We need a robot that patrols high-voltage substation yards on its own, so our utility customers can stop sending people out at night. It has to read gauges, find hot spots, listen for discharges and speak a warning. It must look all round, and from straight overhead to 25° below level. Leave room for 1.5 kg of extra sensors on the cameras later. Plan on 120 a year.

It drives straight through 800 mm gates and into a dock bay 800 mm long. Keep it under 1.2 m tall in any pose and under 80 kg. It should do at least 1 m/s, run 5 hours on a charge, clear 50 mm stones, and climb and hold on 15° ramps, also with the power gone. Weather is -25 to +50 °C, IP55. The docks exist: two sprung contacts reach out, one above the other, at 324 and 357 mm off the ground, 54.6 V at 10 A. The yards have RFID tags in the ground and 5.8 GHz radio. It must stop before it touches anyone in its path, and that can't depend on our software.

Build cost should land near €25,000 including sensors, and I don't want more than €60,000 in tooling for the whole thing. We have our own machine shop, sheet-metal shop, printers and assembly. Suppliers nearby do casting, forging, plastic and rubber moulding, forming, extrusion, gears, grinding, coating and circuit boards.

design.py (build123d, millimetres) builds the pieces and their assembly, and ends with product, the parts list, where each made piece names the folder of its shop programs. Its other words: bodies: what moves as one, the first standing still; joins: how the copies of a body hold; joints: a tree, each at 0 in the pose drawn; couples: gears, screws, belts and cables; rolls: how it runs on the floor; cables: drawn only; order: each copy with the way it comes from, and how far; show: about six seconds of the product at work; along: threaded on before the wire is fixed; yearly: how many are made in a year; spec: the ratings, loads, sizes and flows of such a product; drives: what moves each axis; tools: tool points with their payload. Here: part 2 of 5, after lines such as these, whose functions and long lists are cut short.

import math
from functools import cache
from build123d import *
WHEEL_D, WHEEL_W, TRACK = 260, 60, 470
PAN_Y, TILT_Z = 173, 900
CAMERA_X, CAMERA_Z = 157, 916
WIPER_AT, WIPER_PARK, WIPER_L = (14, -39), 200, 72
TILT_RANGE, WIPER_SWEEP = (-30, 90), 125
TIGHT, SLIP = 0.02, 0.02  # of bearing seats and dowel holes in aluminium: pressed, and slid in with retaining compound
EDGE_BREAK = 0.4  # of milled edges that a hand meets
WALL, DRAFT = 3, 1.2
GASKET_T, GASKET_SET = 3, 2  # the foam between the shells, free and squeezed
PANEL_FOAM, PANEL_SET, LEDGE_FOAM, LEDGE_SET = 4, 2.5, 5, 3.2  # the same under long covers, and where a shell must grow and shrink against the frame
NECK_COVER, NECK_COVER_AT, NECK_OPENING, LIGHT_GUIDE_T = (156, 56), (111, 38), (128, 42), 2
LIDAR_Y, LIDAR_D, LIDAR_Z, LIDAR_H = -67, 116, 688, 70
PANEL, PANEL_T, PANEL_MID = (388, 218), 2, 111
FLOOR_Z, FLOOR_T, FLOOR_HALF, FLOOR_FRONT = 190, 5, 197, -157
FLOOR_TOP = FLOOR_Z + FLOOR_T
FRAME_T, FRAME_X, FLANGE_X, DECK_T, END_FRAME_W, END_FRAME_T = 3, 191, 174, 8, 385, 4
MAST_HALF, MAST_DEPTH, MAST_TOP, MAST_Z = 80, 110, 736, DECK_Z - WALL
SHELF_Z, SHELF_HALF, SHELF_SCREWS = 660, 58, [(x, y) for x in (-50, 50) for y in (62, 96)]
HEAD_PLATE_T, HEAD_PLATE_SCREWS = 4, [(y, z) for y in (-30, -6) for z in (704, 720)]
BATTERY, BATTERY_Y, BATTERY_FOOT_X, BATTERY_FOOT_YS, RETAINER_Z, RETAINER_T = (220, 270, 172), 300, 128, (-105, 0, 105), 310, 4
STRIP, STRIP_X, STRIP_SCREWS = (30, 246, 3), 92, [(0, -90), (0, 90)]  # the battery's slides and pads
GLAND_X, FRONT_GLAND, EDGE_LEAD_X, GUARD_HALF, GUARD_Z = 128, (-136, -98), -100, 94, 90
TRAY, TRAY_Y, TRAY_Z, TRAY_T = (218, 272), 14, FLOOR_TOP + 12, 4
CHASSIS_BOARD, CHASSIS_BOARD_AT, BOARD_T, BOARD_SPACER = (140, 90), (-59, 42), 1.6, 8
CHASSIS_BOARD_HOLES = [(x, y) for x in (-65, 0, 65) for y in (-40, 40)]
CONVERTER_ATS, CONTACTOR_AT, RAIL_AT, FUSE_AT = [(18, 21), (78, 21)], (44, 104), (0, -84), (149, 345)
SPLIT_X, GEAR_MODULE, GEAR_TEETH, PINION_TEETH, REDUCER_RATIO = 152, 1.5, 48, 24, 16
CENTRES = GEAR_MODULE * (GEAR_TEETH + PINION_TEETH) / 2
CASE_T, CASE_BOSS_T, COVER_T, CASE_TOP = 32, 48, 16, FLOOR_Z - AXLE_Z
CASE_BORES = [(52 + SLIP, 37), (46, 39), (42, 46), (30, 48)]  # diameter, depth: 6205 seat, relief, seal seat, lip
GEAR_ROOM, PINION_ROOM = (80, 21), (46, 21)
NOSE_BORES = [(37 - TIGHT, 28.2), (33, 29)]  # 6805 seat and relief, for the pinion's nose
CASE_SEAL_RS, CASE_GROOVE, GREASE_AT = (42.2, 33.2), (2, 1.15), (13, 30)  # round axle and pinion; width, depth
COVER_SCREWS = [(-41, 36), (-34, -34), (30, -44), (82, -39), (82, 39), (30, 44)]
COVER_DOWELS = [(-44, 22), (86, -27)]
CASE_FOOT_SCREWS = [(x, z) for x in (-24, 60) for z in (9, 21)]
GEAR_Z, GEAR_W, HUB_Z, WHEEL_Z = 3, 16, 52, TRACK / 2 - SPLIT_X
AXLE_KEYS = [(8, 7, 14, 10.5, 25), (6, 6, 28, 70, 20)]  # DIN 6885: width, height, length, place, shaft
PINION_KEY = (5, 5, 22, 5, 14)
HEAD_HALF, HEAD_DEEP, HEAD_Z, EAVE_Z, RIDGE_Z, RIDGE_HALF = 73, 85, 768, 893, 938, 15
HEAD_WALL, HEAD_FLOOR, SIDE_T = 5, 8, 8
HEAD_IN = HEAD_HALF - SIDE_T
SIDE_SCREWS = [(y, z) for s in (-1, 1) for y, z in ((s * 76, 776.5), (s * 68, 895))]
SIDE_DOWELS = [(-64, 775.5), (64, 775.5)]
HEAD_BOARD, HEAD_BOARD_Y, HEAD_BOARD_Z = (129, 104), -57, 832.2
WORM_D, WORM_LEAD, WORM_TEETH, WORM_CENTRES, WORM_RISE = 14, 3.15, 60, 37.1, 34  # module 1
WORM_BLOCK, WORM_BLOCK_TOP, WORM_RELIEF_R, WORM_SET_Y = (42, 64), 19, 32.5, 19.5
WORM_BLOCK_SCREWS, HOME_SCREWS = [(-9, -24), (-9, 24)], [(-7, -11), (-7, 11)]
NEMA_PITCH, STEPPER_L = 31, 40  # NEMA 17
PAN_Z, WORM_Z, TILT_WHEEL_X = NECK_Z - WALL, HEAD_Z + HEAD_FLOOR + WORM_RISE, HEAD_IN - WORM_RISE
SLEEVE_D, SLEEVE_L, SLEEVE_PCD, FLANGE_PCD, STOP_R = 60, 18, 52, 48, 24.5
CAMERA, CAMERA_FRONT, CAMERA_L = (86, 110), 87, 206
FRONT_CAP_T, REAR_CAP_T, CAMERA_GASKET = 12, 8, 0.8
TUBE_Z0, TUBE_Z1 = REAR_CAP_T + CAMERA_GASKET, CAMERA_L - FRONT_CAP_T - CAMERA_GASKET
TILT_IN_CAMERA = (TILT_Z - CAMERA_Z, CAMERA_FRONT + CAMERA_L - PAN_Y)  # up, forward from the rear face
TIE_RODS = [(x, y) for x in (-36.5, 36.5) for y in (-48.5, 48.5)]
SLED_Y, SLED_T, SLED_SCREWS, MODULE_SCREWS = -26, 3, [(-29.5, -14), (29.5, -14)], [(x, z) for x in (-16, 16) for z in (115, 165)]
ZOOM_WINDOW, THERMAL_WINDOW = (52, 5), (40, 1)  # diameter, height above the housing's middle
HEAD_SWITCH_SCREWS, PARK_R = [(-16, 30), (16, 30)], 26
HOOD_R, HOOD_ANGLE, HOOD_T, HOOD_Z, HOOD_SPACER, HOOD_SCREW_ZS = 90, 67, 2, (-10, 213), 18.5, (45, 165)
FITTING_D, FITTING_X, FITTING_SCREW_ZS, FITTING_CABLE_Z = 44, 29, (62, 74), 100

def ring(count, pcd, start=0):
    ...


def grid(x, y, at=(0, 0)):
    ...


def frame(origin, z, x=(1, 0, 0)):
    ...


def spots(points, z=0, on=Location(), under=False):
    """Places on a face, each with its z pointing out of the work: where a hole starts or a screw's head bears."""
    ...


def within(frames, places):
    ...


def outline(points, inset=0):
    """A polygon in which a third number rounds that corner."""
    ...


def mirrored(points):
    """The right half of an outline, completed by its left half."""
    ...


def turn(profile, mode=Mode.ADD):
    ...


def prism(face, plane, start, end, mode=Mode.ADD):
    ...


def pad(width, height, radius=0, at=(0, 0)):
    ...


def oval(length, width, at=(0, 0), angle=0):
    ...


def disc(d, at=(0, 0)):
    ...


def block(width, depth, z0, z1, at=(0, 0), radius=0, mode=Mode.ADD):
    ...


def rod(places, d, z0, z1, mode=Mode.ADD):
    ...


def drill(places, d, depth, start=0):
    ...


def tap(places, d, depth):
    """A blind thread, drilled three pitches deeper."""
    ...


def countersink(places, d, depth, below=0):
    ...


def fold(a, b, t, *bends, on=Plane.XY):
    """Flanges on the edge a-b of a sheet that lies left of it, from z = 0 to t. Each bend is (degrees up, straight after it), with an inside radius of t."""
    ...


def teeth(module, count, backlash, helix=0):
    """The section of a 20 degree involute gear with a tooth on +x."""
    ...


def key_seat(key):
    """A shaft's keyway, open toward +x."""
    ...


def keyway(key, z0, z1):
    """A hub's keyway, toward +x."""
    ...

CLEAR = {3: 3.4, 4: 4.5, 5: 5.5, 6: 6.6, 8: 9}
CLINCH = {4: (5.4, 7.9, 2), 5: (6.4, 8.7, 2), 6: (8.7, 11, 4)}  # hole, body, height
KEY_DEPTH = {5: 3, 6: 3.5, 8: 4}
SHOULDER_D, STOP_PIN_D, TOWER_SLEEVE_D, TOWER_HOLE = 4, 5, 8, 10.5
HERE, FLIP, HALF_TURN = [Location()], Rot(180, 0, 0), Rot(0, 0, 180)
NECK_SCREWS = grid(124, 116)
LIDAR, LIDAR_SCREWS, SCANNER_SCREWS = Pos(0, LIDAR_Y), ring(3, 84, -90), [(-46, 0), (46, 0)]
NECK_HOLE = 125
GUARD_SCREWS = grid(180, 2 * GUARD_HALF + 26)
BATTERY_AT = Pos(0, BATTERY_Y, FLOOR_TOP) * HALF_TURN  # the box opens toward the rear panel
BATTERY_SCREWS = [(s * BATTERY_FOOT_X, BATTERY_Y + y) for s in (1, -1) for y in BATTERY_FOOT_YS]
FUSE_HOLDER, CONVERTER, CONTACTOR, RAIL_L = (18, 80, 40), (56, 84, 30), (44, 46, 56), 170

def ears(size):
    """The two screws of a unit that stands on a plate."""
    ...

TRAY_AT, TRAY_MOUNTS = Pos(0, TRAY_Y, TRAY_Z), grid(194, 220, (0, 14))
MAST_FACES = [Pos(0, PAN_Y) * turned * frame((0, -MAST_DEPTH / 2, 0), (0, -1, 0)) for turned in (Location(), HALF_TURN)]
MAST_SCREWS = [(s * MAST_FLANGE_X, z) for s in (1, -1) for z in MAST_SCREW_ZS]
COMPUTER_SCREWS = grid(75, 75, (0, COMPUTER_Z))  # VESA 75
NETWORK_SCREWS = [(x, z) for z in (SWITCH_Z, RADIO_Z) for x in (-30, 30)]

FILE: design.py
@cache
def make_computer_plate():
    t, half = FRAME_T, MAST_HALF - 2
    with BuildPart() as plate:
        prism(outline(mirrored([(half, 412, 5), (half, SHELF_Z - 4 * t, 5), (SHELF_HALF, SHELF_Z - 4 * t, 2), (SHELF_HALF, SHELF_Z - 2 * t)])), Plane.XY, 0, t)
        fold((SHELF_HALF, SHELF_Z - 2 * t), (-SHELF_HALF, SHELF_Z - 2 * t), t, (90, 62))
        block(80, 34, 0, t, (0, 609), 15, Mode.SUBTRACT)
        drill(spots(MAST_SCREWS, t), CLEAR[5], t)
        drill(spots(COMPUTER_SCREWS, t), CLEAR[4], t)
        drill(spots(SHELF_SCREWS, SHELF_Z, MAST_FACES[0].inverse()), CLINCH[5][0], t)
    return plate.part


@cache
def make_network_plate():
    with BuildPart() as plate:
        prism(outline(mirrored([(MAST_HALF - 2, 412, 5), (MAST_HALF - 2, 654, 5)])), Plane.XY, 0, FRAME_T)
        drill(spots(MAST_SCREWS, FRAME_T), CLEAR[5], FRAME_T)
        drill(spots(NETWORK_SCREWS, FRAME_T), CLEAR[4], FRAME_T)
    return plate.part


@cache
def make_lidar_bracket():
    with BuildPart() as plate:
        prism(outline(mirrored([(22, LIDAR_Y - 54, 10), (62, LIDAR_Y + 10, 20), (SHELF_HALF, 108, 6)])), Plane.XY, 0, 4)
        drill(spots([(0, LIDAR_Y)], 4), 36, 4)
        prism(oval(100, 60, (0, 40), 90), Plane.XY, 0, 4, Mode.SUBTRACT)
        drill(spots(LIDAR_SCREWS, 4, LIDAR), CLEAR[4], 4)
        drill(spots(SHELF_SCREWS, 4), CLEAR[5], 4)
    return plate.part


PAN = Pos(0, PAN_Y, PAN_Z)
PAN_BASE_SCREWS, SPINDLE_SCREWS, HUB_SCREWS = ring(4, 110, 45), ring(4, 56, 45), ring(4, 80, 45)
HEAD_PLATE_X = MAST_HALF + 0.5 + HEAD_PLATE_T
HEAD_PLATE_SPOTS = [frame((s * HEAD_PLATE_X, PAN_Y + y, z), (s, 0, 0), (0, 1, 0)) for s in (1, -1) for y, z in HEAD_PLATE_SCREWS]


@cache
def make_head_plate():
    t, half, depth = HEAD_PLATE_T, HEAD_PLATE_X - 2 * HEAD_PLATE_T, 68
    with BuildPart() as plate:
        block(2 * half, 2 * depth, -t, 0)
        fold((half, -depth), (half, depth), t, (-90, 52), on=Plane.XY.offset(-t))
        fold((-half, depth), (-half, -depth), t, (-90, 52), on=Plane.XY.offset(-t))
        drill(HERE, 84.4, t)
        drill(spots(PAN_BASE_SCREWS), CLEAR[6], t)
        drill(spots(NECK_SCREWS), 4, t)
        drill([PAN.inverse() * at for at in HEAD_PLATE_SPOTS], 6, t)
    return plate.part


@cache
def make_belly_guard():
    t, half, length = 2, GUARD_HALF - 4, 128
    rise = FLOOR_Z - GUARD_Z - 4 * t
    with BuildPart() as guard:
        block(2 * length, 2 * half, 0, t)
        fold((-length, -half), (length, -half), t, (90, rise), (-90, 20))
        fold((length, half), (-length, half), t, (90, rise), (-90, 20))
        for x in (-80, 0, 80):
            prism(oval(50, 8, (x, 0)), Plane.XY, 0, t, Mode.SUBTRACT)  # drains
        drill(spots(GUARD_SCREWS, FLOOR_Z - GUARD_Z), CLEAR[5], t)
    return guard.part


BOX_H, BOX_HALF = BATTERY[2] + 10, BATTERY[0] / 2 + 3.5  # the battery slides in 2 under the top pads; the retainer then clamps it against the stop pad
RETAINER = BATTERY_AT * frame((0, -BATTERY[1] / 2, RETAINER_Z - FLOOR_TOP), (0, -1, 0))
RETAINER_SCREWS = [(BATTERY_FOOT_X, 0), (-BATTERY_FOOT_X, 0)]


@cache
def make_battery_box():
    t, length, top = 2, BATTERY[1] / 2, Plane.XY.offset(BOX_H - 2)
    half, front, rear, tab = BOX_HALF - 2 * t, 2 * t - length, length, RETAINER_Z - FLOOR_TOP
    with BuildPart() as box:
        prism(outline(mirrored([(half, front + 4), (half, rear - 4), (half - 6, rear - 4), (half - 6, rear)])), top, 0, t)
        fold((half - 6, rear), (6 - half, rear), t, (-90, 36), on=top)
        fold((half, front + 4), (half, rear - 4), t, (-90, BOX_H - 2 * t - 10), on=top)
        wall = Plane((BOX_HALF - t, 0, 0), x_dir=(0, 1, 0), z_dir=(1, 0, 0))
        for y in BATTERY_FOOT_YS:
            prism(pad(36, 6, at=(y, 7)), wall, 0, t)
            fold((y - 18, 2 * t), (y + 18, 2 * t), t, (90, 21), on=wall)
        prism(pad(4, 56, at=(front + 2, tab)), wall, 0, t)
        fold((front, tab + 28), (front, tab - 28), t, (90, 21), on=wall)
        for y in (-52, 58):
            prism(pad(84, 110, 15, (y, 95)), wall, 0, t, Mode.SUBTRACT)
        split(bisect_by=Plane.YZ)
        mirror(about=Plane.YZ)
        block(150, 190, BOX_H - t, BOX_H, radius=20, mode=Mode.SUBTRACT)
        drill(spots(BATTERY_SCREWS, t, Pos(0, -BATTERY_Y)), 6, t)
        drill(spots(RETAINER_SCREWS, on=BATTERY_AT.inverse() * RETAINER), CLINCH[5][0], t)
    return box.part


@cache
def make_battery_retainer():
    with BuildPart() as bar:
        block(2 * BATTERY_FOOT_X + 20, 32, 0, RETAINER_T, radius=5)
        drill(spots(RETAINER_SCREWS, RETAINER_T), 6, RETAINER_T)
    return bar.part


@cache
def make_battery_pad():
    with BuildPart() as cushion:
        block(*STRIP[:2], 0, STRIP[2], radius=4)
    return cushion.part


STRIP_SINK = 0.4  # the screws' heads lie so far under the sliding face


@cache
def make_battery_slide():
    with BuildPart() as slide:
        block(*STRIP[:2], 0, STRIP[2], radius=4)
        countersink(spots(STRIP_SCREWS, STRIP[2]), 3, STRIP[2], STRIP_SINK)
    return slide.part


@cache
def make_stop_pad():
    with BuildPart() as cushion:
        block(190, 28, 0, 3, radius=4)
    return cushion.part


CONTACTOR_ON, CHASSIS_BOARD_ON = Pos(CONTACTOR_AT) * Rot(0, 0, 90), Pos(CHASSIS_BOARD_AT) * Rot(0, 0, -90)
UNIT_SCREWS = within(spots(CONVERTER_ATS), spots(ears(CONVERTER))) + spots(ears(CONTACTOR), on=CONTACTOR_ON)
RAIL_SCREWS = [(RAIL_AT[0] + s * (RAIL_L / 2 - 7), RAIL_AT[1]) for s in (1, -1)]
TRAY_TAPS = [(within([Pos(0, 0, TRAY_T)], UNIT_SCREWS + spots(RAIL_SCREWS)), 4), (spots(CHASSIS_BOARD_HOLES, TRAY_T, CHASSIS_BOARD_ON), 3)]
CHASSIS_SOCKETS = {name: (15 * i, y) for y, names in (
    (31, ("supply", "fans", "head lamps", "status strips", "power lamp", "stop", "rear sonar 1", "rear sonar 2", "drives")),
    (-31, ("right drop", "right beacon", "left beacon", "left drop", "front sonar 1", "dock", "front sonar 2", "reader", "computer"))) for i, name in enumerate(names, -4)} | {"earth": (63, -2)}


@cache
def make_power_tray():
    with BuildPart() as tray:
        block(*TRAY, 0, TRAY_T, radius=10)
        drill(spots(TRAY_MOUNTS, TRAY_T), 6, TRAY_T)
        for places, d in TRAY_TAPS:
            drill(places, d, TRAY_T)
    return tray.part


@cache
def make_chassis_board():
    with BuildPart() as board:
        block(*CHASSIS_BOARD, 0, BOARD_T)
        drill(spots(CHASSIS_BOARD_HOLES, BOARD_T), 3.2, BOARD_T)
    return board.part


# ================================================================ wheel drive
PINION_AT = Pos(CENTRES, 0)
REDUCER_SCREWS, MOTOR_SCREWS, WHEEL_SCREWS = ring(4, 52, 45), ring(4, 70, 45), ring(4, 64, 45)
CASE_FOOT = spots([(x, -z) for x, z in CASE_FOOT_SCREWS], CASE_TOP, frame((0, 0, 0), (0, 1, 0)))


def case_outline(top=CASE_TOP):
    return outline([(-50, top, 3), (-50, -50, 40), (92, -50, 12), (92, top, 3)])


def case_boss():
    return outline([(-36, CASE_TOP), (-36, -36, 35), (36, -36, 35), (36, 42, 9), (72, 42, 6), (72, CASE_TOP)])


def case_seal_outline(by=0):
    """The way of the O-ring round both gears."""
    tangent = math.degrees(math.acos((CASE_SEAL_RS[0] - CASE_SEAL_RS[1]) / CENTRES))
    with BuildSketch() as sketch:
        with BuildLine():
            large = CenterArc((0, 0), CASE_SEAL_RS[0] + by, tangent, 360 - 2 * tangent)
            small = CenterArc((CENTRES, 0), CASE_SEAL_RS[1] + by, -tangent, 2 * tangent)
            Line(large @ 1, small @ 0)
            Line(small @ 1, large @ 0)
        make_face()
    return sketch.face()


@cache
def make_gear_case():
    with BuildPart() as case:
        prism(case_outline(), Plane.XY, 0, CASE_T)
        prism(case_boss(), Plane.XY, CASE_T, CASE_BOSS_T)
        for d, depth in (GEAR_ROOM, *CASE_BORES):
            drill([FLIP], d, depth)
        for d, depth in (PINION_ROOM, *NOSE_BORES):
            drill([PINION_AT * FLIP], d, depth)
        for x, (d, depth) in ((0, CASE_BORES[0]), (CENTRES, NOSE_BORES[0])):
            with Locations(Pos(x, 0, GEAR_ROOM[1])):
                Cone(d / 2 + 0.5, d / 2, 0.5, align=(Align.CENTER, Align.CENTER, Align.MIN), mode=Mode.SUBTRACT)
        prism(case_seal_outline(CASE_GROOVE[0] / 2) - case_seal_outline(-CASE_GROOVE[0] / 2), Plane.XY, 0, CASE_GROOVE[1], Mode.SUBTRACT)
        tap(spots(COVER_SCREWS, under=True), 5, 12)
        drill(spots(COVER_DOWELS, under=True), 4 - TIGHT, 9)
        tap(CASE_FOOT, 6, 13)
    return case.part


COVER_BORES, COVER_PILOT, COVER_TOP = [(42 + SLIP, 12.2), (36, 13.4)], 40, CASE_TOP - 8  # 6004 seat, relief; the reducer's pilot


@cache
def make_gear_cover():
    with BuildPart() as cover:
        prism(case_outline(COVER_TOP), Plane.XY, -COVER_T, 0)
        chamfer(cover.faces().filter_by(Plane.XY).edges(), EDGE_BREAK)
        for d, depth in COVER_BORES:
            drill(HERE, d, depth)
        drill([PINION_AT], COVER_PILOT, COVER_T)
        drill([PINION_AT * Pos(0, 0, -COVER_T) * FLIP], COVER_PILOT + 2 * CASE_GROOVE[0], CASE_GROOVE[1])
        drill(spots([GREASE_AT]), 6, COVER_T)
        for at, d in ((Location(), COVER_BORES[0][0]), (PINION_AT * Pos(0, 0, CASE_GROOVE[1] - COVER_T) * FLIP, COVER_PILOT)):
            with Locations(at):
                Cone(d / 2, d / 2 + 0.5, 0.5, align=(Align.CENTER, Align.CENTER, Align.MAX), mode=Mode.SUBTRACT)
        drill(spots(COVER_SCREWS) + spots(REDUCER_SCREWS, on=PINION_AT), CLEAR[5], COVER_T)
        drill(spots(REDUCER_SCREWS, on=PINION_AT), 9.5, 6)
        drill(spots(COVER_DOWELS), 4.03, COVER_T)
    return cover.part


AXLE_END, AXLE_CENTRE = HUB_Z + 35.5, 4
AXLE = [(0, -12), (20.01, -12, 0.6), (20.01, 0), (25.02, 0, 0.5), (25.02, GEAR_Z + GEAR_W), (31, GEAR_Z + GEAR_W, 0.3), (31, 22, 0.3), (25.01, 22), (25.01, HUB_Z, 0.8),
        (19.98, HUB_Z), (19.98, AXLE_END, 0.6), (0, AXLE_END)]


@cache
def make_axle():
    with BuildPart() as axle:
        turn(AXLE)
        for key in AXLE_KEYS:
            key_seat(key)
        tap(spots([(0, 0)], AXLE_END), 8, 20)
        turn([(0, AXLE[0][1]), (AXLE_CENTRE, AXLE[0][1]), (0, AXLE[0][1] + AXLE_CENTRE * math.sin(math.radians(60)))], Mode.SUBTRACT)
    return axle.part


GEAR_BLANK = [(25, 0, 0.5), (GEAR_MODULE * (GEAR_TEETH + 2), 0), (GEAR_MODULE * (GEAR_TEETH + 2), GEAR_W), (25, GEAR_W, 0.6)]
PINION_Z = (-11, GEAR_Z - 1, GEAR_Z + GEAR_W + 1)
PINION_D, PINION_NOSE = GEAR_MODULE * (PINION_TEETH + 2), 28
PINION_BLANK = [(14.02, PINION_Z[0], 0.5), (24, PINION_Z[0], 0.5), (24, PINION_Z[1]), (PINION_D, PINION_Z[1]), (PINION_D, PINION_Z[2]), (25 - SLIP, PINION_Z[2]), (25 - SLIP, PINION_NOSE, 0.6),
                (20, PINION_NOSE, 0.3), (20, PINION_Z[2]), (14.02, PINION_Z[2], 0.5)]
BACKLASH = 0.06


@cache
def make_axle_gear():
    with BuildPart() as gear:
        turn(GEAR_BLANK)
        prism(teeth(GEAR_MODULE, GEAR_TEETH, BACKLASH), Plane.XY, 0, GEAR_W, Mode.INTERSECT)
        keyway(AXLE_KEYS[0], 0, GEAR_W)
    return gear.part


@cache
def make_pinion():
    with BuildPart() as pinion:
        turn(PINION_BLANK)
        prism(teeth(GEAR_MODULE, PINION_TEETH, BACKLASH), Plane.XY, PINION_Z[0], PINION_NOSE, Mode.INTERSECT)
        keyway(PINION_KEY, PINION_Z[0], PINION_Z[2])
    return pinion.part


WEB_T, RIM_D, RIM_HALF, RIM_BORES, CAP_D = 8, 210, 20, (200, 188), 192
WHEEL_HUB = [(20, 0, 0.5), (40, 0, 0.5), (40, 17), (80, 17, 0.5), (80, 27, 0.5), (39.96, 27), (39.96, 36, 0.6), (20, 36, 0.5)]
RIM = [(40, -WEB_T / 2, 0.6), (RIM_BORES[0], -WEB_T / 2, 3), (RIM_BORES[0], -RIM_HALF), (RIM_D, -RIM_HALF, 1), (RIM_D, RIM_HALF, 1), (RIM_BORES[1], RIM_HALF, 0.8), (RIM_BORES[1], WEB_T / 2, 1.5), (40, WEB_T / 2, 0.6)]
CLIP_GROOVE = (RIM_BORES[1] + 2.4, 6.4, 10.4)  # diameter, from, to


@cache
def make_wheel_hub():
    with BuildPart() as hub:
        turn(WHEEL_HUB)
        keyway(AXLE_KEYS[1], 0, 36)
        drill(spots(WHEEL_SCREWS, 27), 6, 10)
    return hub.part


@cache
def make_wheel_rim():
    with BuildPart() as rim:
        turn(RIM)
        rod(HERE, *CLIP_GROOVE, Mode.SUBTRACT)
        drill(spots(WHEEL_SCREWS, WEB_T / 2), CLEAR[6], WEB_T)
    return rim.part


def tyre_body():
    """The tyre's outside, closed to the axis."""
    r, half = WHEEL_D / 2, WHEEL_W / 2
    with BuildPart() as body:
        with BuildSketch(Plane.XZ):
            add(outline([(0, -half), (r, -half, 13), (r, half, 13), (0, half)]))
            with Locations(*[(r, z) for z in (-11, 0, 11)]):
                Rectangle(3, 3, mode=Mode.SUBTRACT)
        revolve(axis=Axis.Z)
        for side in (1, -1):
            with PolarLocations(r, 40, 4.5 * (side > 0)):
                with Locations((0, 0, side * 23)):
                    Box(5, 2.5, 16, mode=Mode.SUBTRACT)
    return body.part


TYRE_LIPS = (RIM_BORES[0] + 2, CAP_D + 0.8)


@cache
def make_tyre():
    with BuildPart() as tyre:
        add(tyre_body())
        turn([(0, -RIM_HALF), *RIM[3:5], (0, RIM_HALF)], Mode.SUBTRACT)
        rod(HERE, TYRE_LIPS[0], -WHEEL_W / 2, 0, Mode.SUBTRACT)
        rod(HERE, TYRE_LIPS[1], 0, WHEEL_W / 2, Mode.SUBTRACT)
    return tyre.part


CAP_H, CAP_WALL, CAP_CLIPS = 12.5, 2, 4
CAP_CLIP = [(184.8, 1), (186, -9.5), (186, -13.8), (187.6, -13.8), (190, -11.1), (190, -10.7), (187.6, -9.5), (187.6, 0), (190, 0), (190, 4)]  # a tapered arm, ramps both ways


@cache
def make_wheel_cap():
    r = CAP_D / 2
    section = mirrored([(r, -10), (r, CAP_H, 4), (r - 9, CAP_H, 4), (r - 12, CAP_H - 2, 4)])
    with BuildPart() as clips:
        turn(CAP_CLIP)
        with BuildSketch():
            with PolarLocations(r, CAP_CLIPS):
                Rectangle(20, 14)
        extrude(amount=20, both=True, mode=Mode.INTERSECT)
    with BuildPart() as cap:
        with BuildSketch(Plane.XZ):
            add(outline(section))
            add(outline(section, CAP_WALL), mode=Mode.SUBTRACT)
            Rectangle(r, CAP_H, align=(Align.MIN, Align.MIN), mode=Mode.INTERSECT)
        revolve(axis=Axis.Z)
        add(clips.part)
        prism(pad(8, 12, 1.5, (r, 0)), Plane(Rot(0, 0, -45)), 6, CAP_H, Mode.SUBTRACT)  # a notch to pry it off
    return cap.part


# ================================================================ pan-tilt head
HEAD = Pos(0, PAN_Y)
TILTS = [frame((0, PAN_Y, TILT_Z), (s, 0, 0), (0, 0, 1)) for s in (1, -1)]
SIDES = [HEAD * turned * frame((HEAD_IN, 0, 0), (1, 0, 0), (0, 1, 0)) for turned in (Location(), HALF_TURN)]
WORMS = [Pos(-WORM_CENTRES, PAN_Y, WORM_Z), frame((TILT_WHEEL_X, PAN_Y, TILT_Z - WORM_CENTRES), (-1, 0, 0), (0, 0, 1))]
WORM_AXES = [at * frame((0, 0, 0), (0, 1, 0)) for at in WORMS]
WORM_WHEELS = [at * Pos(WORM_CENTRES, 0) for at in WORMS]
CAMERAS = [frame((s * CAMERA_X, CAMERA_FRONT + CAMERA_L, CAMERA_Z), (0, -1, 0)) for s in (1, -1)]
FRONT_CAP = Pos(0, 0, CAMERA_L - FRONT_CAP_T)
WIPER = CAMERAS[0] * FRONT_CAP * Pos(*WIPER_AT)
WIPER_ARM = WIPER * Pos(0, 0, FRONT_CAP_T) * Rot(0, 0, WIPER_PARK)
SLEEVE_SCREWS, FLANGE_SCREWS, WIPER_SCREWS = ring(4, SLEEVE_PCD, 45), ring(4, FLANGE_PCD, 45), [(-11.5, 0), (11.5, 0)]

PAN_BASE = [(16, -8, 0.5), (84, -8, 1), (84, 0), (124, 0, 0.5), (124, WALL + GASKET_SET), (146, WALL + GASKET_SET, 0.5), (146, 8, 1), (70, 8, 0.5), (70, 1), (16, 1, 0.5)]
SPINDLE = [(14, 0, 1), (69.96, 0, 0.5), (69.96, 7, 0.5), (38, 7), (38, 17, 0.5), (35.01, 17), (35.01, 43.5, 0.6), (24.98, 43.5), (24.98, 56.5), (22.6, 56.5), (22.6, 59.5), (25, 59.5), (25, 68, 1.2), (14, 68, 0.5)]
PAN_HUB = [(50, -4, 0.5), (92, -4, 0.5), (92, 0), (63.96, 0), (63.96, 8, 0.6), (56, 8), (56, 33, 0.5), (47 - TIGHT, 33, 0.5), (47 - TIGHT, 25), (43, 25), (43, 12), (47 - TIGHT, 12), (47 - TIGHT, 4, 0.5), (50, 4)]
PAN_KEY = (5, 5, 10, 50.5, 25)
PAN_SPACER = [(35.1, 0, 0.3), (38.6, 0, 0.3), (38.6, 13, 0.3), (35.1, 13, 0.3)]


@cache
def make_pan_base():
    with BuildPart() as base:
        turn(PAN_BASE)
        drill(spots(PAN_BASE_SCREWS, 8), 6, 8)
        drill(spots(SPINDLE_SCREWS, 1), CLEAR[5], 9)
    return base.part


@cache
def make_neck_gasket():
    with BuildPart() as gasket:
        rod(HERE, 145, 0, GASKET_T)
        rod(HERE, NECK_HOLE + 1, 0, GASKET_T, Mode.SUBTRACT)
    return gasket.part


@cache
def make_pan_spindle():
    with BuildPart() as spindle:
        turn(SPINDLE)
        key_seat(PAN_KEY)
        drill(spots(SPINDLE_SCREWS, 7), 5, 7)
    return spindle.part


@cache
def make_pan_hub():
    with BuildPart() as hub:
        turn(PAN_HUB)
        countersink(spots(HUB_SCREWS, -4, under=True), 4, 4)
    return hub.part


@cache
def make_pan_spacer():  # carries the locknut's force from one inner ring to the other
    with BuildPart() as spacer:
        turn(PAN_SPACER)
    return spacer.part


WORM_HALF, WORM_ROOT, WORM_GAP = 12, WORM_D - 2.4, 0.7  # gap: the groove's width at its root
WORM_BEARING_ZS = (-23, 23)
WORM = [(0, -23), (10.005, -23, 0.4), (10.005, -18), (11.4, -18), (11.4, -WORM_HALF - 1), (WORM_D + 2, -WORM_HALF + 1.3), (WORM_D + 2, WORM_HALF - 1.3), (11.4, WORM_HALF + 1),
        (11.4, 16), (12.6, 16), (12.6, 23), (10.005, 23), (10.005, 28, 0.4), (5.02, 28, 0.4), (5.02, 7), (0, 7)]
WORM_PITCH_R = WORM_TEETH * WORM_LEAD / math.tau
WORM_WHEEL = [(25, -10, 0.5), (38, -10, 0.3), (38, -5), (63, -5), (63, 5), (25, 5, 0.5)]
INDEX_R, WORM_BACKLASH, HOB_R = 24, 0.06, WORM_D / 2 + 1.25


def tooth_gap(z):
    """What the worm's thread sweeps out of its wheel, at a height above the wheel's middle."""
    def flank(r, side):
        angles = []
        for a in (math.radians(i / 10) for i in range(-300, 301)):
            x = WORM_CENTRES - r * math.cos(a)
            if math.hypot(x, z) <= HOB_R:
                half = (WORM_LEAD - WORM_GAP + WORM_BACKLASH) / 2 - (math.hypot(x, z) - WORM_ROOT / 2) * math.tan(math.radians(20))
                angles.append(side * a + (half - side * (r * math.sin(a) + WORM_LEAD * math.atan2(z, x) / math.tau)) / WORM_PITCH_R)
        return -r * math.cos(max(angles)), side * r * math.sin(max(angles))

    root, top = WORM_CENTRES - math.sqrt(HOB_R**2 - z**2) + 0.1, WORM_WHEEL[3][0] / 2 + 0.2
    with BuildSketch(Plane.XY.offset(z)) as gap:
        with BuildLine():
            left, right = [ThreePointArc(*[flank(r, side) for r in (root, (root + top) / 2, top)], mode=Mode.PRIVATE) for side in (1, -1)]
            add([left, right])
            Line(left @ 0, right @ 0)
            Line(left @ 1, right @ 1)
        make_face()
    return gap.sketch


@cache
def make_worm_wheel():  # a stock wheel whose throat wraps the worm
    with BuildPart() as gap:
        loft([tooth_gap(z) for z in (-5.1, -2.5, 0, 2.5, 5.1)])
    with BuildPart() as wheel:
        turn(WORM_WHEEL)
        Torus(WORM_CENTRES, WORM_D / 2 - 1, rotation=(0, 0, 180 / WORM_TEETH), mode=Mode.SUBTRACT)
        with PolarLocations(0, WORM_TEETH):
            add(gap.part, mode=Mode.SUBTRACT)
        keyway(PAN_KEY, -10, 5)
        drill(spots([(-INDEX_R, 0)], 5), 3.2, 10)  # the home sensor sees this hole
    return wheel.part

@cache
def make_worm():
    flank = 1.3 * 2 * math.tan(math.radians(20))
    start = -5.5 * WORM_LEAD
    with BuildPart() as groove:
        with BuildLine():
            Helix(WORM_LEAD, WORM_LEAD, WORM_D / 2, center=(0, 0, start))
        with BuildSketch(Plane.XZ):
            Polygon((WORM_ROOT / 2, start - WORM_GAP / 2), (WORM_ROOT / 2 + 2.6, start - WORM_GAP / 2 - flank), (WORM_ROOT / 2 + 2.6, start + WORM_GAP / 2 + flank), (WORM_ROOT / 2, start + WORM_GAP / 2), align=None)
        sweep(is_frenet=True)
    with BuildPart() as worm:
        turn([(0, -WORM_HALF - 1), *WORM[4:8], (0, WORM_HALF + 1)])
        for i in range(1, 10):
            add(Pos(0, 0, i * WORM_LEAD) * groove.part, mode=Mode.SUBTRACT)
        turn([*WORM[:5], (0, -WORM_HALF - 1)])
        turn([*WORM[7:14], (WORM[13][0], WORM_HALF + 1)])
        rod(HERE, *WORM[14], WORM_HALF + 1, Mode.SUBTRACT)
        drill([frame((0, -7, WORM_SET_Y), (0, -1, 0))], 3, 7)
    return worm.part


WORM_BORES = [(20, 8.5), (19 + SLIP, 60), (15, 64)]  # from the far end: M20 x 1, 6800 seats, shoulder
NEMA_PILOT, MOTOR_FLANGE_T, DRIVER_WAY = (22.6, 2.2), 6, 6  # the motor's boss stands free: its shaft in the worm centres it, so that nothing binds
MESH_HOLE = 6.2  # the block slides on its screws, which sets the mesh
MOTOR_FACE, PLUG_FACE = frame((0, WORM_BLOCK[1] / 2, 0), (0, 1, 0)), frame((0, -WORM_BLOCK[1] / 2, 0), (0, -1, 0))
MOTOR_SCREW_WAYS = spots(grid(NEMA_PITCH, NEMA_PITCH), on=PLUG_FACE)
WORM_PLUG, PLUG_KEY = [(0, 0), (20, 0, 0.6), (20, 6.2), (18.4, 7), (18.4, 9), (15, 9), (15, 8), (0, 8)], 8


def screw_rebates():
    """They lay the ways to the motor's upper screws open."""
    return [pad(11, WORM_BLOCK[1], 3.5, (s * (NEMA_PITCH / 2 + 2), -MOTOR_FLANGE_T)) for s in (1, -1)]


@cache
def make_worm_block():
    with BuildPart() as housing:
        block(*WORM_BLOCK, -WORM_RISE, WORM_BLOCK_TOP)
        rod([Pos(WORM_CENTRES, 0)], 2 * WORM_RELIEF_R, -WORM_RISE, WORM_BLOCK_TOP, Mode.SUBTRACT)
        for d, depth in WORM_BORES:
            drill([PLUG_FACE], d, depth)
        drill([MOTOR_FACE], *NEMA_PILOT)
        drill(MOTOR_SCREW_WAYS, CLEAR[3], WORM_BLOCK[1])
        drill(MOTOR_SCREW_WAYS, DRIVER_WAY, WORM_BLOCK[1] - MOTOR_FLANGE_T)
        tap(spots(WORM_BLOCK_SCREWS, -WORM_RISE, under=True), 5, 11)
        tap(spots(HOME_SCREWS, WORM_BLOCK_TOP), 3, 8)
        drill(spots([(0, WORM_SET_Y)], WORM_BLOCK_TOP), 6.5, 14)  # the key's way to the set screw
        for rebate in screw_rebates():
            prism(rebate, Plane.XY, NEMA_PITCH / 2, WORM_BLOCK_TOP, Mode.SUBTRACT)
    return housing.part


@cache
def make_worm_plug():  # takes up the end play of the worm's bearings
    with BuildPart() as plug:
        turn(WORM_PLUG)
        hexagon(PLUG_KEY, 0, 9, Mode.SUBTRACT)
    return plug.part


TORQUE_ARM, ARM_X, RING_SCREWS = WORMS[0] * Pos(0, 0, WORM_BLOCK_TOP + 1.5), WORM_CENTRES - 13, [(-6, 16), (6, 16)]
RING_SPOTS = spots(RING_SCREWS, on=frame((ARM_X - 1.5, 0, 0), (-1, 0, 0), (0, -1, 0)))


@cache
def make_torque_arm():
    t = 1.5
    with BuildPart() as arm:
        prism(outline([(-13, 16, 3), (-13, -16, 3), (ARM_X - 2 * t, -16), (ARM_X - 2 * t, 16)]), Plane.XY, 0, t)
        fold((ARM_X - 2 * t, -16), (ARM_X - 2 * t, 16), t, (90, 19))
        drill(spots(HOME_SCREWS, t) + RING_SPOTS, 4, t)
    return arm.part


def head_outline(inset=0, corner=4):
    return outline(mirrored([(HEAD_DEEP, HEAD_Z, corner), (HEAD_DEEP, EAVE_Z, corner), (RIDGE_HALF, RIDGE_Z, max(corner, 8))]), inset)


def head_room():
    """The extrusion's hollow, with lumps for the screws and two slots for the board."""
    wall, floor, slot, ends = HEAD_DEEP - HEAD_WALL, HEAD_Z + HEAD_FLOOR, (HEAD_BOARD_Y - 1, HEAD_BOARD_Y + 1), (780, 884.5)
    return outline([(50, floor, 2), (52, 783, 2), (wall, 783, 1), (wall, 888, 1), (62, 888, 3), (60, 903, 2), (13.5, 933, 4), (-13.5, 933, 4), (-53, 907.6, 2), (-53, 881, 1),
                    (slot[1], 881), (slot[1], ends[1]), (slot[0], ends[1]), (slot[0], 881), (-61, 881, 1), (-63, 888, 1), (-wall, 888, 1), (-wall, 783, 1),
                    (slot[0], 783), (slot[0], ends[0]), (slot[1], ends[0]), (slot[1], 783), (-52, 783, 2), (-50, floor, 2)])


def head_section():
    return (head_outline() - head_room()).face()


HEAD_UNDERSIDE, HUB_PILOT = Pos(0, 0, HEAD_Z) * FLIP, 64
PAN_BLOCK_SCREWS = spots(WORM_BLOCK_SCREWS, on=HEAD_UNDERSIDE * Pos(-WORM_CENTRES, 0))
TILT_BLOCK_SCREWS = spots([(y, TILT_Z - WORM_CENTRES + x) for x, y in WORM_BLOCK_SCREWS], SIDE_T)


@cache
def make_head_frame():
    with BuildPart() as body:
        prism(head_section(), Plane.YZ, -HEAD_IN, HEAD_IN)
        for side in SIDES:
            tap(spots(SIDE_SCREWS, on=HEAD.inverse() * side), 4, 11)
            drill(spots(SIDE_DOWELS, on=HEAD.inverse() * side), 3 - TIGHT, 7)
        drill([HEAD_UNDERSIDE], HUB_PILOT, HEAD_FLOOR)
        drill(spots(HUB_SCREWS, on=HEAD_UNDERSIDE), 4, HEAD_FLOOR)
        drill(PAN_BLOCK_SCREWS, MESH_HOLE, HEAD_FLOOR)
    return body.part


SEAL_INSET, SEAL_GROOVE, SLEEVE_PILOT, DOWEL_SEAT = 2.5, (2.5, 1.5), 44, (3.03, 5.5)


def side_seal_outline(by=0):
    """The way of the O-ring, with corners that its cord can follow."""
    return head_outline(SEAL_INSET - by, 8.5)


def side_plate():
    prism(head_outline(), Plane.XY, 0, SIDE_T)
    chamfer(faces().sort_by(Axis.Z)[-1].edges(), 1)
    prism(side_seal_outline(SEAL_GROOVE[0] / 2) - side_seal_outline(-SEAL_GROOVE[0] / 2), Plane.XY, 0, SEAL_GROOVE[1], Mode.SUBTRACT)
    drill(spots([(0, TILT_Z)], SIDE_T), SLEEVE_PILOT, SIDE_T)
    drill(spots(SLEEVE_SCREWS, SIDE_T, Pos(0, TILT_Z)), CLEAR[4], SIDE_T)
    drill(spots(SIDE_DOWELS, under=True), *DOWEL_SEAT)
    countersink(spots(SIDE_SCREWS, SIDE_T), 4, SIDE_T)


@cache
def make_right_side_plate():
    with BuildPart() as plate:
        side_plate()
    return plate.part


@cache
def make_left_side_plate():
    with BuildPart() as plate:
        side_plate()
        drill(TILT_BLOCK_SCREWS, MESH_HOLE, SIDE_T)
    return plate.part


BEARING_X, TILT_SEAL_Z, FLANGE_AT, SLEEVE_THREAD = HEAD_HALF + 1, SLEEVE_L - 7, HEAD_HALF + SLEEVE_L + 1, 9
SHAFT_END, FLANGE_T = CAMERA_X - CAMERA[0] / 2 + 4, CAMERA_X - CAMERA[0] / 2 - FLANGE_AT
FLANGE_MOUTH, SHAFT_GROOVE = (27.4, 5), (23.4, FLANGE_AT + 0.8, FLANGE_AT + 4)  # an O-ring between them shuts the keyway off: diameter, depth; diameter, from, to
SHOULDER_X = FLANGE_AT + FLANGE_MOUTH[1]
SLEEVE = [(37 - TIGHT, -7.5, 0.5), (43.97, -7.5, 0.6), (43.97, 0), (SLEEVE_D, 0, 0.3), (SLEEVE_D, SLEEVE_L, 0.6), (37, SLEEVE_L, 0.5), (37, TILT_SEAL_Z), (33, TILT_SEAL_Z), (33, 8.15), (37 - TIGHT, 8.15)]
WHEEL_SEAT_D = 25.04  # H7/r6 under the worm wheel's teeth, so that it can't rock on its key; the key enters first
TILT_SHAFT = [(12, -SHAFT_END, 0.8), (21.98, -SHAFT_END, 0.6), (21.98, -SHOULDER_X), (25, -SHOULDER_X, 0.5), (25, -BEARING_X), (28, -BEARING_X, 0.3), (28, TILT_WHEEL_X - 5, 0.3), (WHEEL_SEAT_D, TILT_WHEEL_X - 5),
              (WHEEL_SEAT_D, TILT_WHEEL_X + 5), (24.99, TILT_WHEEL_X + 5), (24.99, SHOULDER_X, 0.5), (21.98, SHOULDER_X), (21.98, SHAFT_END, 0.6), (12, SHAFT_END, 0.8)]
TILT_SPACER = [(25.1, 0, 0.3), (28.6, 0, 0.3), (28.6, BEARING_X - TILT_WHEEL_X - 10, 0.3), (25.1, BEARING_X - TILT_WHEEL_X - 10, 0.3)]
TILT_FLANGE = [(22, FLANGE_MOUTH[1], 0.3), FLANGE_MOUTH, (FLANGE_MOUTH[0], 0, 0.7), (SLEEVE_D, 0, 0.6), (SLEEVE_D, FLANGE_T, 0.3), (29.96, FLANGE_T), (29.96, SHAFT_END - FLANGE_AT, 0.5),
               (22, SHAFT_END - FLANGE_AT, 0.5)]
TILT_KEYS = [(5, 5, 10, TILT_WHEEL_X + 2.5, 25), *((5, 5, 16, s * (SHOULDER_X + SHAFT_END) / 2, 22) for s in (1, -1))]
# Two cone-point set screws, square to each other, sit in dimples of the shaft: they lock each flange on, and press it to one side of its seat.
FLANGE_SET_Z, FLANGE_SET_ANGLES, FLANGE_HEAD_SEAT, DIMPLE = (FLANGE_MOUTH[1] + FLANGE_T) / 2, (90, 180), FLANGE_T - 9.5, (5, 2, 3)  # dimple: mouth, pilot and its depth
FLANGE_SETS = [Rot(0, 0, angle) * frame((SLEEVE_D / 2, 0, FLANGE_SET_Z), (1, 0, 0), (0, 0, 1)) for angle in FLANGE_SET_ANGLES]
SEAT_BELOW_RIM = (SLEEVE_D - TILT_FLANGE[0][0]) / 2
DIMPLES = within([TILTS[0].inverse() * at * Pos(0, 0, FLANGE_AT) for at in TILTS], [at * Pos(0, 0, -SEAT_BELOW_RIM) for at in FLANGE_SETS])
CABLE_SLOT, STOP_SLOT = (50, 12, -32), (STOP_PIN_D + 1, 4.5, -TILT_RANGE[1] - 2, -TILT_RANGE[0] + 2)  # length, width, place; width, depth, from, to


def cable_slot():
    return oval(*CABLE_SLOT[:2], (0, CABLE_SLOT[2]), 90)


def stop_slot():
    with BuildSketch() as sketch:
        SlotArc(CenterArc((0, 0), STOP_R, STOP_SLOT[2], STOP_SLOT[3] - STOP_SLOT[2], mode=Mode.PRIVATE), STOP_SLOT[0])
    return sketch.face()


@cache
def make_tilt_sleeve():
    with BuildPart() as sleeve:
        turn(SLEEVE)
        tap(spots(SLEEVE_SCREWS, under=True), 4, SLEEVE_THREAD)
        prism(stop_slot(), Plane.XY, SLEEVE_L - STOP_SLOT[1], SLEEVE_L, Mode.SUBTRACT)
    return sleeve.part


@cache
def make_tilt_shaft():
    with BuildPart() as shaft:
        turn(TILT_SHAFT)
        for key in TILT_KEYS:
            key_seat(key)
        for s in (1, -1):
            turn([(d, s * x) for d, x in (SHAFT_GROOVE[:2], (26, SHAFT_GROOVE[1]), (26, SHAFT_GROOVE[2]), SHAFT_GROOVE[::2])], Mode.SUBTRACT)
        prism(cable_slot(), Plane.YZ, -15, 0, Mode.SUBTRACT)
        drill(DIMPLES, *DIMPLE[1:])
        with Locations(*DIMPLES):
            Cone(DIMPLE[1] / 2, DIMPLE[0] / 2, (DIMPLE[0] - DIMPLE[1]) / 2, align=(Align.CENTER, Align.CENTER, Align.MAX), mode=Mode.SUBTRACT)
    return shaft.part


@cache
def make_tilt_spacer():
    with BuildPart() as spacer:
        turn(TILT_SPACER)
    return spacer.part


@cache
def make_tilt_flange():
    with BuildPart() as flange:
        turn(TILT_FLANGE)
        keyway(TILT_KEYS[1], 0, SHAFT_END - FLANGE_AT)
        drill(spots(FLANGE_SCREWS, under=True), CLEAR[4], FLANGE_T)
        drill(spots(FLANGE_SCREWS, under=True), 8, FLANGE_HEAD_SEAT)
        drill(spots([(STOP_R, 0)], under=True), STOP_PIN_D - TIGHT, 7)
        drill(FLANGE_SETS, 6, SEAT_BELOW_RIM + 2)
    return flange.part


HEAD_SOCKETS = {"zoom": (18, 38), "wiper": (37, 38), "thermal": (55, 38), "lamp": (21, 25), "pan home": (34, 25), "supply": (54, 22), "pan motor": (29, 12), "tilt motor": (-43, 2), "tilt home": (-30, -10),
                "motor supply": (-56, 42)}


@cache
def make_head_board():
    with BuildPart() as board:
        block(*HEAD_BOARD, 0, BOARD_T)
    return board.part


# ================================================================ cameras (z runs forward from the rear face, y up)
def camera_outline():
    return pad(*CAMERA, 4)


def camera_room():
    """The extrusion's hollow, with thick flanks, slots for the sled and a rib for the hood's screws."""
    slot = [(36, SLED_Y - SLED_T - 0.3), (39, SLED_Y - SLED_T - 0.3), (39, SLED_Y + 0.3), (36, SLED_Y + 0.3)]
    return outline(mirrored([(31, -52, 2), (31, -43, 2), (36, -43, 2), *slot, (36, 13, 2), (40, 17, 2), (40, 43, 2), (31, 43, 2), (31, 52, 2), (6, 52, 2), (6, CAMERA[1] / 2 - HOOD_RIB, 2)]))


ROD_HOLE, FLANK_T, HOOD_RIB, HOOD_THREAD, FLANGE_PILOT, FITTING_CABLE_D = 3.6, 7, 11, 6, 30, 10
FITTING_SCREWS, HOOD_TAPS = [(z, 0) for z in FITTING_SCREW_ZS], [frame((0, CAMERA[1] / 2, z), (0, 1, 0)) for z in HOOD_SCREW_ZS]


def camera_section():
    return (camera_outline() - camera_room() - [disc(ROD_HOLE, at) for at in TIE_RODS]).face()


def tube_flanks(side):
    """The places of the tilt flange and of the side fitting."""
    return frame((-side * CAMERA[0] / 2, *TILT_IN_CAMERA), (-side, 0, 0), (0, 1, 0)), frame((side * CAMERA[0] / 2, 2, 0), (side, 0, 0), (0, 0, 1))


def camera_tube(side):
    inner, outer = tube_flanks(side)
    prism(camera_section(), Plane.XY, TUBE_Z0, TUBE_Z1)
    drill([inner], FLANGE_PILOT, FLANK_T)
    drill(spots(FLANGE_SCREWS, on=inner) + spots(FITTING_SCREWS, on=outer), 4, FLANK_T)
    drill(spots([(FITTING_CABLE_Z, 0)], on=outer), FITTING_CABLE_D, FLANK_T)
    tap(HOOD_TAPS, 4, HOOD_THREAD)


@cache
def make_left_camera_tube():
    with BuildPart() as tube:
        camera_tube(1)
    return tube.part


@cache
def make_right_camera_tube():
    with BuildPart() as tube:
        camera_tube(-1)
    return tube.part


# A window goes in from behind, against a lip; a threaded ring clamps its heater, the window and its seal
LIP_Z, WINDOW_SEAL_SET, WINDOW_T, HEATER_T, WINDOW_RING_T, WINDOW_THREAD = FRONT_CAP_T - 2, 0.8, 3, 1, 4, 7
WINDOW_RIM, WINDOW_SEAT, WINDOW_RING = 6, 7, 8  # so much wider than the opening; the ring's pitch is 1
WINDOW_Z = LIP_Z - WINDOW_SEAL_SET - WINDOW_T
PARK_AT, PARK_SEAT = tuple(Vector(WIPER_AT) + Vector(ring(1, 2 * PARK_R, WIPER_PARK)[0]))[:2], (5.1, FRONT_CAP_T - 1.5)


def front_cap(window):
    d, behind = window[0], spots([(0, window[1])], under=True)
    prism(camera_outline(), Plane.XY, 0, FRONT_CAP_T)
    chamfer(faces().sort_by(Axis.Z)[-1].edges(), 1)
    chamfer(faces().sort_by(Axis.Z)[0].edges(), EDGE_BREAK)
    drill(behind, d, FRONT_CAP_T)
    chamfer(faces().sort_by(Axis.Z)[-1].inner_wires()[0].edges(), EDGE_BREAK)
    drill(behind, d + WINDOW_SEAT, LIP_Z)
    drill(behind, d + WINDOW_RING, WINDOW_THREAD)
    tap(spots(TIE_RODS + SLED_SCREWS, under=True), 3, 7)


@cache
def make_zoom_cap():
    with BuildPart() as cap:
        front_cap(ZOOM_WINDOW)
        drill(spots([WIPER_AT], under=True), 4.1, FRONT_CAP_T)
        drill(spots([WIPER_AT], under=True), 6.5, 2.2)
        tap(spots(WIPER_SCREWS, on=Pos(*WIPER_AT), under=True), 3, 7)
        drill(spots([PARK_AT], under=True), *PARK_SEAT)
    return cap.part


@cache
def make_thermal_cap():
    with BuildPart() as cap:
        front_cap(THERMAL_WINDOW)
    return cap.part


VENT_AT = (0, -38)


@cache
def make_rear_cap():
    with BuildPart() as cap:
        prism(camera_outline(), Plane.XY, 0, REAR_CAP_T)
        drill(spots(TIE_RODS, REAR_CAP_T), ROD_HOLE, REAR_CAP_T)
        drill(spots([VENT_AT], REAR_CAP_T), 8, REAR_CAP_T)
    return cap.part


@cache
def make_camera_gasket():
    with BuildPart() as gasket:
        prism(camera_outline(), Plane.XY, 0, 1)
        prism(outline(mirrored([(31, -52, 2), (31, -43, 2), (40, -43, 2), (40, 43, 2), (31, 43, 2), (31, 52, 2)])), Plane.XY, 0, 1, Mode.SUBTRACT)
        drill(spots(TIE_RODS, 1), ROD_HOLE, 1)
    return gasket.part


def window_seal(window):
    rod(HERE, window[0] + WINDOW_RIM, 0, 1)
    rod(HERE, window[0], 0, 1, Mode.SUBTRACT)


@cache
def make_zoom_window_seal():
    with BuildPart() as seal:
        window_seal(ZOOM_WINDOW)
    return seal.part


@cache
def make_thermal_window_seal():
    with BuildPart() as seal:
        window_seal(THERMAL_WINDOW)
    return seal.part


SLED = frame((0, SLED_Y, 0), (0, -1, 0))


@cache
def make_camera_sled():
    """Two tabs fix it to the front cap; the tube's slots only guide it in."""
    t, rear, tab = SLED_T, TUBE_Z0 + 3, 11
    front = CAMERA_L - FRONT_CAP_T - 2 * t
    with BuildPart() as sled:
        block(77.4, front - 4 - rear, 0, t, (0, (rear + front - 4) / 2), 2)
        for x, y in SLED_SCREWS:
            block(tab, 4, 0, t, (x, front - 2))
            fold((x + tab / 2, front), (x - tab / 2, front), t, (-90, 15))
        block(52, 34, 0, t, (0, 67), 10, Mode.SUBTRACT)
        drill(spots(MODULE_SCREWS + HEAD_SWITCH_SCREWS, t) + spots(SLED_SCREWS, on=SLED.inverse() * FRONT_CAP), CLEAR[3], t)
    return sled.part


HOOD_AXIS_Y = CAMERA[1] / 2 + HOOD_SPACER - math.sqrt(HOOD_R**2 - 3.5**2)


def hood_plan():
    half = (HOOD_R + HOOD_T / 2) * math.sin(math.radians(HOOD_ANGLE / 2))
    return outline(mirrored([(half, HOOD_Z[0], 10), (half, HOOD_Z[1], 32)]))


@cache
def make_sun_hood():
    with BuildPart() as plan:
        prism(hood_plan(), Plane.XZ, -100, -HOOD_AXIS_Y - 10)
    with BuildPart() as roller:
        rod([Pos(0, HOOD_AXIS_Y)], 2 * HOOD_R + HOOD_T, HOOD_Z[0] - 5, HOOD_Z[1] + 5)
    with BuildPart() as hood:
        thicken(roller.faces().filter_by(GeomType.CYLINDER)[0] & plan.part, HOOD_T / 2, both=True)
        drill(HOOD_TAPS, CLEAR[4], -HOOD_SPACER + 2, -HOOD_SPACER - 3)
    return hood.part


WIPER_HUB, WIPER_BAR, WIPER_ZS = 13, 7, (2, 7, 12)
MAGNET_SEAT = (4.1, 3)
WIPER_SET = frame((-WIPER_HUB / 2, 0, WIPER_ZS[1]), (-1, 0, 0), (0, 0, 1))


def wiper_outline():
    with BuildSketch() as sketch:
        Circle(WIPER_HUB / 2)
        add(oval(WIPER_L + WIPER_BAR / 2, WIPER_BAR, (WIPER_L / 2 - WIPER_BAR / 4, 0)))
        fillet([v for v in sketch.vertices() if 1 < v.X < WIPER_HUB], 4)
    return sketch.face()


@cache
def make_wiper_arm():
    with BuildPart() as arm:
        prism(wiper_outline(), Plane.XY, *WIPER_ZS[1:])
        rod(HERE, WIPER_HUB, *WIPER_ZS[:2])
        drill(spots([(0, 0)], WIPER_ZS[2]), 4.02, WIPER_ZS[2] - WIPER_ZS[0])
        drill(spots([(PARK_R, 0)], WIPER_ZS[1], under=True), *MAGNET_SEAT)
        drill([WIPER_SET], 3, WIPER_HUB / 2)
    return arm.part


# ================================================================ standard parts
HEADS = {"ISO4762": {3: 5.5, 4: 7, 5: 8.5, 6: 10, 8: 13}, "ISO7380": {3: 5.7, 4: 7.6, 5: 9.5}}
SCREWS = {
    "Case screw": ("ISO4762", 6, 16), "Foot screw": ("ISO4762", 6, 12), "Guard screw, thread lock": ("ISO7380", 5, 8),
    "Bumper foot screw": ("ISO4762", 5, 10), "Bumper rail screw": ("ISO10642", 5, 16), "Reader foot screw, thread lock": ("ISO7380", 5, 10), "Reader screw": ("ISO7380", 4, 10),
    "Battery box screw, thread lock": ("ISO7380", 5, 8), "Retainer screw, thread lock": ("ISO7380", 5, 10), "Tray screw, thread lock": ("ISO7380", 5, 10), "Unit screw, thread lock": ("ISO7380", 4, 6), "Rail screw": ("ISO7380", 4, 6),
    "Board screw": ("ISO7380", 3, 6), "Slide screw": ("ISO10642", 3, 8), "Fuse holder screw": ("ISO7380", 4, 8), "End frame screw": ("ISO10642", 4, 10), "Deck screw": ("ISO7380", 5, 16), "Tower screw": ("ISO7380", 5, 25),
    "Mast foot screw": ("ISO4762", 5, 16), "Mast screw": ("ISO7380", 5, 8), "Computer screw": ("ISO7380", 4, 8), "Network screw": ("ISO7380", 4, 8), "IMU screw": ("ISO7380", 4, 6),
    "Shelf screw": ("ISO4762", 5, 10), "Head plate screw": ("ISO4762", 5, 10), "Neck screw": ("ISO7380", 4, 8),
    "Fan screw": ("ISO7380", 4, 12), "Lidar screw": ("ISO4762", 4, 35), "Scanner screw": ("ISO7380", 3, 8), "Pod screw": ("ISO7380", 4, 10), "Tie screw": ("ISO7380", 3, 10),
    "Socket screw, thread lock": ("ISO4762", 5, 10), "Plug block screw": ("ISO7380", 4, 8), "Earth screw": ("ISO7380", 5, 8), "Nose screw": ("ISO7380", 4, 10), "Outlet screw": ("ISO7380", 4, 12), "Grease plug": ("ISO4762", 6, 12),
    "Gear cover screw": ("ISO4762", 5, 25), "Reducer screw": ("ISO4762", 5, 20), "Motor screw": ("ISO4762", 4, 16), "Collar screw, thread lock": ("ISO4762", 4, 12), "Pinion screw, thread lock": ("ISO4762", 5, 10), "Axle screw, thread lock": ("ISO4762", 8, 20),
    "Wheel screw, thread lock": ("ISO4762", 6, 16), "Pan base screw, thread lock": ("ISO4762", 6, 12), "Spindle screw": ("ISO4762", 5, 16), "Pan hub screw": ("ISO10642", 4, 10), "Worm block screw": ("ISO7380", 5, 16),
    "Stepper screw": ("ISO4762", 3, 10), "Worm set screw, thread lock": ("ISO4026", 3, 4), "Home sensor screw": ("ISO7380", 3, 8), "Slip ring screw": ("ISO7380", 3, 6), "Side plate screw": ("ISO10642", 4, 16),
    "Sleeve screw": ("ISO4762", 4, 16), "Flange screw": ("ISO4762", 4, 16), "Module screw": ("ISO7380", 3, 8), "Sled screw": ("ISO7380", 3, 8), "Hood screw": ("ISO7380", 4, 25),
    "Wiper motor screw": ("ISO4762", 3, 8), "Wiper set screw, thread lock": ("ISO4026", 3, 5), "Fitting screw": ("ISO7380", 4, 12), "Head switch screw": ("ISO7380", 3, 8),
}
CLINCH_NUTS = {"Foot nut": 6, "End frame nut": 4, "Deck nut": 5, "Mast foot nut": 5, "Mast nut": 5, "Head plate nut": 5, "Shelf nut": 5, "Retainer nut": 5}
BEARINGS = {"Wheel bearing": (6205, 25, 52, 15), "Axle bearing": (6004, 20, 42, 12), "Pinion bearing": (6805, 25, 37, 7), "Pan bearing": (6807, 35, 47, 7), "Tilt bearing": (6805, 25, 37, 7), "Worm bearing": (6800, 10, 19, 5)}
SEALS = {"Axle seal": (25, 42, 7), "Pan seal": (38, 50, 7), "Tilt seal": (25, 37, 7)}
KEYS = {"Gear key": AXLE_KEYS[0], "Hub key": AXLE_KEYS[1], "Pinion key": PINION_KEY, "Pan key": PAN_KEY, "Tilt key": TILT_KEYS[0], "Flange key": TILT_KEYS[1]}
DOWELS = {"Cover dowel": (4, 16), "Side dowel": (3, 12), "Stop pin": (STOP_PIN_D, 12)}


def hexagon(flats, z0, z1, mode=Mode.ADD):
    prism(outline(ring(6, flats / math.cos(math.radians(30)))), Plane.XY, z0, z1, mode)


@cache
def standard_screw(standard, d, length):
    with BuildPart() as screw:
        tip = [(0, -length), (d, -length, 0.12 * d)]
        if standard == "ISO4762":
            top = d
            turn([*tip, (d, 0), (HEADS[standard][d], 0), (HEADS[standard][d], top, 0.1 * d), (0, top)])
        elif standard == "ISO7380":
            top, head = 0.55 * d, HEADS[standard][d]
            turn([*tip, (d, 0), (head, 0), (head, 0.08 * d), (0.9 * head, 0.22 * d), (0.68 * head, 0.42 * d), (0.42 * head, top), (0, top)])
        else:
            top = 0
            turn([*tip, *([(d, -0.62 * d), (2.24 * d, 0)] if standard == "ISO10642" else [(d, 0)]), (0, 0)])
        hexagon((0.8 if standard == "ISO4762" else 0.5 if standard == "ISO4026" else 0.62) * d, top - 0.4 * d, top, Mode.SUBTRACT)
    return screw.part


def make_screw(name):
    return standard_screw(*SCREWS[name])


CONE_SCREW, CONE_TIP = (6, 20), 1.5  # ISO 4027


@cache
def make_cone_screw():
    """Its origin lies at the apex of its point."""
    d, length = CONE_SCREW
    top = CONE_TIP / 2 + length
    with BuildPart() as screw:
        turn([(0, CONE_TIP / 2), (CONE_TIP, CONE_TIP / 2), (d, d / 2), (d, top, 0.5), (0, top)])
        hexagon(d / 2, top - 3.5, top, Mode.SUBTRACT)
    return screw.part


COVER_SHOULDER, PANEL_SHOULDER, SHOULDER_THREAD = WALL + PANEL_SET + LIGHT_GUIDE_T + 3, PANEL_T + 2 * PANEL_SET + WALL, 3.5


@cache
def make_shoulder_screw(length):
    """Its shoulder seats on the frame behind the shell, and so sets the squeeze of a cover's foam."""
    with BuildPart() as screw:
        turn([(0, -length - SHOULDER_THREAD), (3, -length - SHOULDER_THREAD, 0.4), (3, -length), (SHOULDER_D, -length), (SHOULDER_D, 0), (6, 0), (6, 1.5, 0.5), (0, 1.5)])
        hexagon(2, 0, 1.5, Mode.SUBTRACT)
    return screw.part


@cache
def make_ring(bore, outside, z0, z1):
    """A washer, spacer or threaded insert."""
    with BuildPart() as part:
        turn([(bore, z0), (outside, z0), (outside, z1), (bore, z1)])
    return part.part


@cache
def make_pin(d, z0, z1):
    with BuildPart() as pin:
        turn([(0, z0), (d, z0, 0.1 * d), (d, z1, 0.1 * d), (0, z1)])
    return pin.part


@cache
def make_clinch_nut(d):
    hole, body, height = CLINCH[d]
    with BuildPart() as nut:
        turn([(d, -0.9), (hole, -0.9), (hole, 0), (body, 0), (body, height), (d, height)])
    return nut.part


@cache
def make_nut(d, flats, height, collar=0, dome=False):
    with BuildPart() as nut:
        hexagon(flats, 0, height)
        if collar:
            turn([(0, height), (0.94 * flats, height), (0.94 * flats, height + collar, 0.3 * flats if dome else 0.4), (0, height + collar)])
        rod(HERE, d, 0, 1.2 * d if dome else height + collar, Mode.SUBTRACT)
    return nut.part


def make_bearing_ring(name, inner):
    number, bore, outside, width = BEARINGS[name]
    race = bore + 0.32 * (outside - bore)
    seat, other, edge = (bore, race, 0.03 * width + 0.2) if inner else (outside, race + 0.6, 0.03 * width + 0.2)
    return make_turned_unit((seat, 0, edge), (other, 0), (other, width), (seat, width, edge))


@cache
def make_lip_seal(name):
    shaft, outside, width = SEALS[name]
    with BuildPart() as seal:
        turn([(outside + 0.1, 0), (outside + 0.1, width), (shaft + 2, width), (shaft - 0.3, 2), (shaft + 1, 0.5), (shaft + 3.5, 1.5), (shaft + 4.5, width - 2), (outside - 3, width - 2), (outside - 3, 0)])
    return seal.part


@cache
def make_key(name):
    width, height, length, z, shaft = KEYS[name]
    with BuildPart() as key:
        prism(oval(length, width, angle=90), Plane.YZ, shaft / 2 - KEY_DEPTH[width], shaft / 2 - KEY_DEPTH[width] + height)
    return key.part


@cache
def make_gland():
    with BuildPart() as gland:
        hexagon(19, 0, 3.5)
        turn([(0, -8), (16, -8), (16, 0), (15.2, 0), (15.2, 5.5), (21.2, 5.5), (21.2, 20), (15.2, 25), (0, 25)])
        rod(HERE, 10.2, -8, 25, Mode.SUBTRACT)
    return gland.part


@cache
def make_locknut():
    with BuildPart() as nut:
        turn([(25, 0), (38, 0, 1.5), (38, 7, 0.5), (25, 7)])
        with PolarLocations(19, 4):
            Box(4, 5, 20, mode=Mode.SUBTRACT)
    return nut.part


def laid_cord(face, d):
    """An O-ring that lies along an outline."""
    with BuildPart() as cord:
        path = face.outer_wire()
        with BuildSketch(Plane(path @ 0, z_dir=path % 0)):
            Circle(d / 2)
        sweep(path=path)
    return cord.part


@cache
def make_side_seal():
    return laid_cord(side_seal_outline(), 2)


@cache
def make_case_seal():
    return laid_cord(case_seal_outline(), 1.5)


@cache
def make_o_ring(bore, d):
    with BuildPart() as cord:
        Torus((bore + d) / 2, d / 2)
    return cord.part
